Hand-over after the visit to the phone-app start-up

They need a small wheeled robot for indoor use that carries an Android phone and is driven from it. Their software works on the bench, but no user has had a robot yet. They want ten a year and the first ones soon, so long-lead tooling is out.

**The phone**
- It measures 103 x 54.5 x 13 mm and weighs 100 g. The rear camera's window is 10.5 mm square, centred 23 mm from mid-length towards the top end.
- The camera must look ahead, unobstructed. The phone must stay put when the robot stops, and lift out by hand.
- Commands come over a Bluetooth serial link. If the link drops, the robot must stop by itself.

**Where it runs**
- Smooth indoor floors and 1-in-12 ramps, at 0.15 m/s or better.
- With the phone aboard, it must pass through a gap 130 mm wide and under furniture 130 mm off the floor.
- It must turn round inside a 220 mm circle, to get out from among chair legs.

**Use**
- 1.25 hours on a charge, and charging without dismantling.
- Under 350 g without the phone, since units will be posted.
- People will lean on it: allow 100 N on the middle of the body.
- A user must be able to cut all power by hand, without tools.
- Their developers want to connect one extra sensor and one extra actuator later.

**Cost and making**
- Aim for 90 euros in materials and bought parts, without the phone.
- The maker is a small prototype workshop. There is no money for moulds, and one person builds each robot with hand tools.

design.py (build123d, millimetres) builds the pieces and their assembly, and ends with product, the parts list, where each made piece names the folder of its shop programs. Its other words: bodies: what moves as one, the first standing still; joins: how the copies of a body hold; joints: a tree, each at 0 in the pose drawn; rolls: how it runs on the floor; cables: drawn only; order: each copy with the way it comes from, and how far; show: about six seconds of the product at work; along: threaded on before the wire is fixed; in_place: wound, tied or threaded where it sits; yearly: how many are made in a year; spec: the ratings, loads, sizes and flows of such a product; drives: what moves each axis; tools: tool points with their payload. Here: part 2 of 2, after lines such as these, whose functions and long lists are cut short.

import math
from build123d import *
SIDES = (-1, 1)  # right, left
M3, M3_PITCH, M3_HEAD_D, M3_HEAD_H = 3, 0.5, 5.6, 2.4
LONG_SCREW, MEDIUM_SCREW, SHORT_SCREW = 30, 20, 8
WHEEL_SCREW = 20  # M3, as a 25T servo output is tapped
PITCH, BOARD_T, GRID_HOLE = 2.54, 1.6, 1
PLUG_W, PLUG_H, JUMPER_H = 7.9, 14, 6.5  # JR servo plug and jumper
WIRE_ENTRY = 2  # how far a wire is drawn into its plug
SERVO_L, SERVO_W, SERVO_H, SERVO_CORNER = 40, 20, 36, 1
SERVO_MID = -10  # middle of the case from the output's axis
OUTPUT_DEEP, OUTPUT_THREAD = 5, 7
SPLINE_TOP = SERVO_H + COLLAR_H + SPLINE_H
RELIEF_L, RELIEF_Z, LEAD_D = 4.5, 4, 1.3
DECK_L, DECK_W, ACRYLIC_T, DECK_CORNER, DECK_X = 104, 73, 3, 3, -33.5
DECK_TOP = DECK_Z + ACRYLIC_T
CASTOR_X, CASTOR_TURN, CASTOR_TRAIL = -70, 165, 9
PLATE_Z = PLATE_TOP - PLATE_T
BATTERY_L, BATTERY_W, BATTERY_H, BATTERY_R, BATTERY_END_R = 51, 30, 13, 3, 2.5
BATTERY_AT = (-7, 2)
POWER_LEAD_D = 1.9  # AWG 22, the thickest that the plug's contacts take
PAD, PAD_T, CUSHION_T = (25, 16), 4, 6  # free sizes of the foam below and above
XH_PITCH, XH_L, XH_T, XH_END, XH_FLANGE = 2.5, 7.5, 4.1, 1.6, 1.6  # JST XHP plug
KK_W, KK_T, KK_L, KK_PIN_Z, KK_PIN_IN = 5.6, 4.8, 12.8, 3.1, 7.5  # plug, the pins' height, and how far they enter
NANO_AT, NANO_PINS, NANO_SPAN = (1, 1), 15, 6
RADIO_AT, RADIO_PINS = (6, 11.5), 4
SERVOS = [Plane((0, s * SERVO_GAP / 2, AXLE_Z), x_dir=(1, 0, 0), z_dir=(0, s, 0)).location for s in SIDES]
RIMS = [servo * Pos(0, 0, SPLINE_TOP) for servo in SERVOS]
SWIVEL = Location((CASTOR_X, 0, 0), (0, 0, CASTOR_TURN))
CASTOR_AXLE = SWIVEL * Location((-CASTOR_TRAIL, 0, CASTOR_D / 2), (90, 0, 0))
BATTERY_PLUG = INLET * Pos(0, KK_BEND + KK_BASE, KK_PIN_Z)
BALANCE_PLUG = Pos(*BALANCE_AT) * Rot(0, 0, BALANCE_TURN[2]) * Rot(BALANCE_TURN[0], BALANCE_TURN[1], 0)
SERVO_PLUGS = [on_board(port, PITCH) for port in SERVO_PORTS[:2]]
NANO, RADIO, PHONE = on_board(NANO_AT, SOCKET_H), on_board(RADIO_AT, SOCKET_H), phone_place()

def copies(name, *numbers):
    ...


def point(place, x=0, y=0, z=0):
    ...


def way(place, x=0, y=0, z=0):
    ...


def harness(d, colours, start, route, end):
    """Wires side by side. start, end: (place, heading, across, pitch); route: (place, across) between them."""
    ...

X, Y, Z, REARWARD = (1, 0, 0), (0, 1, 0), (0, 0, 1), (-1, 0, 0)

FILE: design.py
SERVO_ROUTES = [
    [  # right servo: over the rear edge, round the battery and out at the front; its sag is kept above the castor's sweep
        ((-73.5, -22, 88.5), (1, 1, 0)), ((-73, -9, 94), X), ((-77, 4, 91.5), (1, 0.5, 0.5)), ((-85, 16, 79), (1, 0.5, 0)), ((-91, 19, 60), X),
        ((-93.5, 15, 45), X), ((-90, 13.5, 36), (1, -1, 1)), ((-80, 18, 33.5), (0, -1, 1)), ((-45, 30, 36.5), Z), ((-8, 32, 37), Z), ((6, 31, 37), Z),
        ((10, 23, 37.5), Z), ((12, 12, 38), Z), ((19, 8.5, 36.5), (1, 0, 1)), ((23.5, 3, 28), (1, 0, -0.3)), ((21, -3, 20.5), (0.3, 0, -1)),
    ],
    [  # left servo: across the deck, down its left edge, round the battery and out at the front
        ((-60, -25, 88), Y), ((-51, -21.5, 91.5), (-0.3, 1, 0.5)), ((-43, -10, 88), (-1, 0.3, 0.5)), ((-40, 5, 82), (-1, 0, 0)), ((-36, 20, 74), (-1, 0, 0)),
        ((-33, 34, 63.5), (-1, 0, 0)), ((-31, 40.5, 53), (-1, 0, 0)), ((-25, 37, 44.5), (-0.5, 0, -1)), ((-10, 33, 43), (0, 0, -1)), ((6, 31, 43), (0, 0, -1)),
        ((10, 23, 43), (0, 0, -1)), ((12.5, 14.5, 42.5), (0, 0, -1)), ((20, 12.5, 37.5), (-1, -1, -1)), ((24, 9, 28.5), (-1, -1, 0.3)), ((21, 5, 20.5), (-0.3, 0, 1)),
    ],
]
POWER_ROUTE = [  # out on the right, then under the deck and up round its left edge
    ((-20, -35, 42.5), Z), ((-28, -42, 42), Z), ((-37.5, -37.5, 44.5), Z), ((-41, -26, 46), Z), ((-42, 0, 46), Z), ((-44, 15, 46.5), (-1, 0, 1)),
    ((-46, 28, 46.5), REARWARD), ((-47, 39, 47), REARWARD), ((-48.5, 47, 51), REARWARD), ((-51, 51, 59), REARWARD), ((-54.5, 48.5, 66), REARWARD),
]
BALANCE_ROUTE = [((-17, -36, 39), Z), ((-24, -46.5, 38), Z), ((-35, -50, 37.5), (0, -0.3, 1))]
BATTERY_END = BATTERY_AT[1] - BATTERY_L / 2
POWER_EXIT, BALANCE_EXIT = (-18.5, BATTERY_END, 42.5), (-15.5, BATTERY_END, 38.5)

ACRYLIC = {"material": "acrylic", "finish": "#352c48 tinted clear acrylic"}
WHITE_ACETAL = {"material": "acetal (POM)", "finish": "white plastic"}
SERVO = "high-speed continuous-rotation hobby servo 40 x 20 x 36, 25T spline tapped M3, 4.8 to 6 V; at 5 V 110 rpm, 0.15 N m and 0.8 A at stall"
WHEEL = "servo wheel 38 x 15.5, six-spoke rim with knobby rubber tyre, hub for a 25T spline and M3 screw"
CASTOR = "miniature twin-wheel swivel castor 30, plate 32 x 27, 15 kg"
PACK = "lithium-ion battery pack 7.4 V 700 mAh, 51 x 30 x 13, with protection board, thermistor and balance lead"
NANO_MODULE = "Arduino Nano v3 controller module, 7 to 12 V"
RADIO_MODULE = "HC-06 Bluetooth serial module, 3.6 to 6 V, 40 mA"
LINK_SET = "set of preformed wire links, 0.6 tinned copper in PVC, 5 A"
SMARTPHONE = "Android smartphone 103 x 54.5 x 13"


def bought(name, material, finish, grams, **more):
    return {"bought": name, "material": material, "finish": finish, "grams": grams, **more}


def header(name, count):
    unit = f"pin header 1x{count}, 2.54 mm pitch, straight"
    return {f"{name} header bar": bought(unit, "PBT-GF30", "black plastic", 0.02 * count), f"{name} header pins": bought(unit, "brass", "gold", 0.04 * count)}


def socket(count):
    return bought(f"socket strip, {count} ways at 2.54, 3 A", "PBT-GF30 with tinned contacts", "black plastic", 0.045 * count)


HEADERS = [(name, n) for name, count in (("Short", 2), ("Servo", 3), ("Sensor", 1)) for n in range(1, count + 1)]
SOCKETS = [*copies("Nano socket", 1, 2), "Radio socket-1"]
SOLDERED = [*[f"{name} header pins-{n}" for name, n in HEADERS], *SOCKETS, "Wire links-1", "Battery socket-1", "Servo regulator-1"]
ABOVE, BELOW = [0, 0, 1], [0, 0, -1]
CASTOR_FORK = ["Castor body-1", "Castor axle-1", *copies("Castor wheel", 1, 2)]
SWUNG_BACK = {"aside": {part: [-2 * CASTOR_TRAIL, 0, 0] for part in CASTOR_FORK}}


def put(names, side=ABOVE, travel=30):
    return {"put": names, "from": side, "travel": travel}


product = {
    "name": "Phone-carrying rover",
    "yearly": 10,
    "pieces": {
        "Main deck": {"folder": "main_deck", **ACRYLIC},
        "Cradle": {"folder": "cradle", **ACRYLIC},
        "Lower deck": {"folder": "lower_deck", "material": "phenolic laminate", "finish": "#b07630 plastic"},
        "Controller board": {"folder": "controller_board", "material": "FR4", "finish": "#c08a34 plastic"},
        "Deck spacer": {"folder": "deck_spacer", **WHITE_ACETAL},
        "Castor spacer": {"folder": "castor_spacer", **WHITE_ACETAL},
        "Board spacer": {"folder": "board_spacer", **WHITE_ACETAL},
        "Rim": bought(WHEEL, "PA6", "black plastic", 4.5),
        "Tyre": bought(WHEEL, "rubber NR", "black rubber", 6),
        "Servo case": bought(SERVO, "PA6-GF30", "black plastic", 40),
        "Servo output": bought(SERVO, "brass", "brass", 1.5, threads=[{"male": False, "d": M3, "pitch": M3_PITCH, "from": [0, 0, SPLINE_TOP], "to": [0, 0, SPLINE_TOP - OUTPUT_THREAD]}]),
        "Wheel screw": {"bought": f"ISO7045 M3x{WHEEL_SCREW}"},
        "Long screw": {"bought": f"ISO7045 M3x{LONG_SCREW}"},
        "Medium screw": {"bought": f"ISO7045 M3x{MEDIUM_SCREW}"},
        "Short screw": {"bought": f"ISO7045 M3x{SHORT_SCREW}"},
        "Washer": {"bought": "ISO7089 M3"},
        "Nut": {"bought": "ISO4032 M3"},
        "Thin nut": {"bought": "ISO4035 M3"},
        "Cable tie": bought("cable tie 2.5 x 200, nylon, 80 N", "PA66", "black plastic", 0.54, flexible=True),
        "Castor plate": bought(CASTOR, "steel", "zinc steel", 12),
        "Castor body": bought(CASTOR, "PA6", "black plastic", 6),
        "Castor axle": bought(CASTOR, "steel", "zinc steel", 2.3),
        "Castor wheel": bought(CASTOR, "PA6", "#26242a plastic", 3),
        "Battery": bought(PACK, "lithium cells in shrink wrap", "#4038a0 plastic", 39),
        "Battery tape": bought(PACK, "glass-fibre tape", "#33494a plastic", 0.3),
        "Battery pad": bought(f"self-adhesive foam pad {PAD[0]} x {PAD[1]} x {PAD_T}, soft", "foam", "black foam", 0.2),
        "Battery cushion": bought(f"self-adhesive foam pad {PAD[0]} x {PAD[1]} x {CUSHION_T}, soft", "foam", "black foam", 0.3),
        "Balance plug": bought("JST XH plug XHP-3, 3 ways, 3 A", "PA66", "white plastic", 0.3),
        "Battery plug": bought("polarised crimp plug, 2510 series, 2 ways at 2.54, 3 A", "PA66", "black plastic", 0.3),
        "Battery socket": bought("polarised angled board socket, 2510 series, 2 ways at 2.54, 3 A", "PA66 with tinned pins", "black plastic", 0.3),
        "Servo regulator": bought("step-down regulator module, R-78 type with angled pins, 6.5 to 32 V in, 5 V 2 A out", "epoxy", "black plastic", 4),
        "Wire links": bought(LINK_SET, "copper", "nickel", 0.5),
        "Link sleeves": bought(LINK_SET, "PVC", "#e07828 plastic", 0.12),
        **header("Short", 2),
        **header("Servo", 3),
        **header("Sensor", 4),
        "Nano socket": socket(NANO_PINS),
        "Radio socket": socket(RADIO_PINS),
        "Servo plug": bought("servo plug JR, 3 ways, 3 A", "PBT", "black plastic", 0.4),
        "Power jumper": bought("jumper shunt 2.54 mm, 3 A", "PBT", "black plastic", 0.15),
        "Nano board": bought(NANO_MODULE, "FR4", "#1c4f8c plastic", 2.5),
        "Nano chips": bought(NANO_MODULE, "epoxy", "black plastic", 1.3),
        "Nano metal": bought(NANO_MODULE, "brass", "nickel", 2.4),
        "Radio board": bought(RADIO_MODULE, "FR4", "#2a55a8 plastic", 1.8),
        "Radio card": bought(RADIO_MODULE, "FR4", "#2f5f50 plastic", 0.9),
        "Radio pins": bought(RADIO_MODULE, "brass", "nickel", 0.14),
        "Radio sleeve": bought(RADIO_MODULE, "PET", "clear", 0.4),
        "Phone screen": bought(SMARTPHONE, "PC", "#101014 plastic", 22, prop=True),
        "Phone band": bought(SMARTPHONE, "PC", "#b4b8bc paint", 52, prop=True, inside="black plastic"),
        "Phone back": bought(SMARTPHONE, "PC", "#161c30 plastic", 26, prop=True),
    },
    "bodies": {
        "frame": ["Main deck-1"],
        "right wheel": ["Servo output-1", "Rim-1", "Tyre-1", "Wheel screw-1"],
        "left wheel": ["Servo output-2", "Rim-2", "Tyre-2", "Wheel screw-2"],
        "castor fork": ["Castor body-1"],
        "castor wheels": ["Castor axle-1", "Castor wheel-1", "Castor wheel-2"],
    },
    "joins": [
        *[[f"Tyre-{n}", f"Rim-{n}", "press"] for n in (1, 2)],  # stretched on
        *[[f"Cable tie-{n}", held, "tie"] for n in (1, 2, 3, 4) for held in ("Lower deck-1", f"Servo case-{(n + 1) // 2}")],
        ["Battery pad-1", "Lower deck-1", "glue"],
        ["Battery cushion-1", "Main deck-1", "glue"],
        ["Battery-1", "Battery pad-1", "rests"],  # the cushion presses it down
        ["Battery tape-1", "Battery-1", "glue"],
        *[[f"{name} header bar-{n}", f"{name} header pins-{n}", "press"] for name, n in HEADERS],
        *[[part, "Controller board-1", "solder"] for part in SOLDERED],
        # Plugs, modules and the jumper hold by their contact springs and pull off by hand
        *[[f"Servo plug-{n}", f"Servo header pins-{n}", "press"] for n in (1, 2)],
        *[["Nano metal-1", f"Nano socket-{n}", "press"] for n in (1, 2)],
        ["Radio pins-1", "Radio socket-1", "press"],
        ["Power jumper-1", "Short header pins-1", "press"],
        ["Battery plug-1", "Battery socket-1", "press"],
        *[[f"Castor wheel-{n}", "Castor axle-1", "press"] for n in (1, 2)],
    ],
    "joints": [
        {"name": "right drive", "type": "hinge", "on": "frame", "moves": "right wheel", "at": RIMS[0].position, "axis": Y},
        {"name": "left drive", "type": "hinge", "on": "frame", "moves": "left wheel", "at": RIMS[1].position, "axis": Y},
        {"name": "castor swivel", "type": "hinge", "on": "frame", "moves": "castor fork", "at": [CASTOR_X, 0, PLATE_Z], "axis": Z},
        {"name": "castor roll", "type": "hinge", "on": "castor fork", "moves": "castor wheels", "at": CASTOR_AXLE.position, "axis": way(SWIVEL, y=1)},
    ],
    "drives": [
        {"joint": f"{side} drive", "by": [f"Servo case-{n}", f"Servo output-{n}"], "rated": 0.05, "peak": 0.15, "speed": 660, "brake": False}
        for n, side in ((1, "right"), (2, "left"))
    ],
    # The cradles' sprung legs grip the phone with 4 N of friction, four times its weight; it pulls out upward by hand.
    "tools": [{"on": "Cradle-1", "at": PHONE.position, "payload_kg": 0.1}],
    "rolls": {"along": X, "wheels": [["right drive", "Tyre-1"], ["left drive", "Tyre-2"], ["castor roll", "Castor wheel-1", "Castor wheel-2"]]},
    # Rails
    #   Battery, 7.4 V (8.4 V full, 6.5 V empty), 1.4 A at most: pack, keyed 3 A plug (red to the rear pin), 3 A fuse, power jumper.
    #   Servo rail, 5 V, 1.6 A with both servos stalled: 2 A step-down module behind the jumper.
    #     At 92% it sheds 0.25 W at the drives' rated torque and 0.7 W with both wheels held, and needs no heat sink.
    #   Logic, 5 V, 60 mA: the Nano's own regulator, behind the jumper.
    # Loads
    #   Right servo: its own H-bridge; pulse from D5, through the rear plug and the lead over the rear edge.
    #   Left servo: its own H-bridge; pulse from D3, through the middle plug and the lead down the left edge.
    #   Radio: in its socket, on the logic rail and the Nano's serial pins, with a 1k/2k divider at its input.
    #   Unused ports: a third servo (D2), the servo rail, and I2C for a sensor (ground, A5, A4 and logic 5 V, from the right).
    #   Pulling the battery plug is the off switch, and cuts both drives; the jumper is a service link that takes an ammeter.
    #   There are no brakes or encoders; the sensors are the phone's, by radio.
    #   The pack is charged in place through its balance plug. The Nano is programmed out of its sockets.
    "cables": [
        *[
            wire
            for plug, servo, route in zip(SERVO_PLUGS, SERVOS, SERVO_ROUTES)
            for wire in harness(
                LEAD_D, ("black", "red", "white"), (point(plug, z=PLUG_H - WIRE_ENTRY), Z, Y, PITCH), route,
                (point(servo, SERVO_MID + SERVO_L / 2 + RELIEF_L - WIRE_ENTRY, 0, RELIEF_Z), (-1, 0, 0), way(servo, y=-1), LEAD_D),
            )
        ],
        *harness(POWER_LEAD_D, ("black", "red"), (POWER_EXIT, (0, -1, 0), Z, POWER_LEAD_D), POWER_ROUTE, (point(BATTERY_PLUG, y=KK_L - WIRE_ENTRY), (0, -1, 0), REARWARD, PITCH)),
        *harness(LEAD_D, ("black", "red", "white"), (BALANCE_EXIT, (0, -1, 0), Z, LEAD_D), BALANCE_ROUTE, (point(BALANCE_PLUG, z=WIRE_ENTRY), way(BALANCE_PLUG, z=1), way(BALANCE_PLUG, x=1), XH_PITCH)),
    ],
    "order": [
        put(["Main deck-1"]),
        put(copies("Cradle", 1, 2)),
        put(copies("Short screw", 1, 2), travel=60),
        put(copies("Thin nut", 1, 2), BELOW),
        put(copies("Washer", 15, 16), BELOW),
        put(copies("Medium screw", 5, 6), BELOW),
        put(copies("Washer", 11, 12)),
        put(copies("Nut", 11, 12)),
        put(["Battery cushion-1"], BELOW),
        # One hand holds each screw up while the other runs its tapped spacer down, so that nothing is left loose
        {"group": "castor mount", "steps": [
            put(["Castor plate-1", *CASTOR_FORK]),
            *[
                step
                for n in (1, 2, 3, 4)
                for step in ({**put([f"Medium screw-{n}"], BELOW), **(SWUNG_BACK if n > 2 else {})}, put([f"Washer-{16 + n}"]), put([f"Castor spacer-{n}"]))
            ],
        ]},
        put(["@castor mount"], BELOW),
        put(copies("Washer", 7, 8, 9, 10)),
        put(copies("Nut", 7, 8, 9, 10)),
        {"group": "drive deck", "steps": [
            put(["Lower deck-1"]),
            *[step for n in range(1, 7) for step in (put([f"Long screw-{n}"], BELOW, 40), put([f"Deck spacer-{n}"], travel=40))],
            put(["Servo case-1", "Servo output-1"], BELOW),
            put(["Servo case-2", "Servo output-2"], BELOW),
            {"put": copies("Cable tie", 1, 2, 3, 4), "in_place": "tied"},
            put(["Battery pad-1"]),
            put(["Battery-1", "Battery tape-1"]),
        ]},
        put(["@drive deck"], BELOW, 40),
        put(copies("Washer", *range(1, 7))),
        put(copies("Nut", *range(1, 7))),
        *[step for n, s in zip((1, 2), SIDES) for step in (put([f"Rim-{n}", f"Tyre-{n}"], [0, s, 0], 20), put([f"Wheel screw-{n}"], [0, s, 0]))],
        put(copies("Board spacer", 1, 2)),
        {"group": "controller", "steps": [
            put(["Controller board-1"]),
            put(["Wire links-1", "Link sleeves-1"]),
            put(["Battery socket-1", "Servo regulator-1"]),
            *[put([f"{name} header bar-{n}", f"{name} header pins-{n}"]) for name, n in HEADERS],
            put(SOCKETS),
        ]},
        put(["@controller"]),
        put(copies("Washer", 13, 14)),
        put(copies("Nut", 13, 14)),
        put(["Nano board-1", "Nano chips-1", "Nano metal-1"]),
        put(["Radio board-1", "Radio card-1", "Radio pins-1", "Radio sleeve-1"]),
        put(copies("Servo plug", 1, 2)),
        put(["Power jumper-1"]),
        put(["Balance plug-1"], [0, -1, 0]),
        put(["Battery plug-1"], Y),
        put(["Phone screen-1", "Phone band-1", "Phone back-1"], way(PHONE, y=1), 60),
    ],
    "show": [
        {"move": {"roll": 40, "castor swivel": -CASTOR_TURN}, "seconds": 1},
        {"move": {"roll": 220}, "seconds": 2},
        {"move": {"roll": 180, "castor swivel": 180 - CASTOR_TURN}, "seconds": 1},
        {"move": {"roll": 0}, "seconds": 2},
    ],
    "spec": {
        "grams": 270, "volts": 7.4, "watts": 3.3, "run_hours": 1.25,
        "loads": [
            {"on": "Main deck-1", "newtons": 100, "way": BELOW, "at": [DECK_X, 0, DECK_TOP]},  # a hand leans on it
            *[{"joint": f"{side} drive", "newton_metres": 0.15} for side in ("right", "left")],  # stall
        ],
    },
}
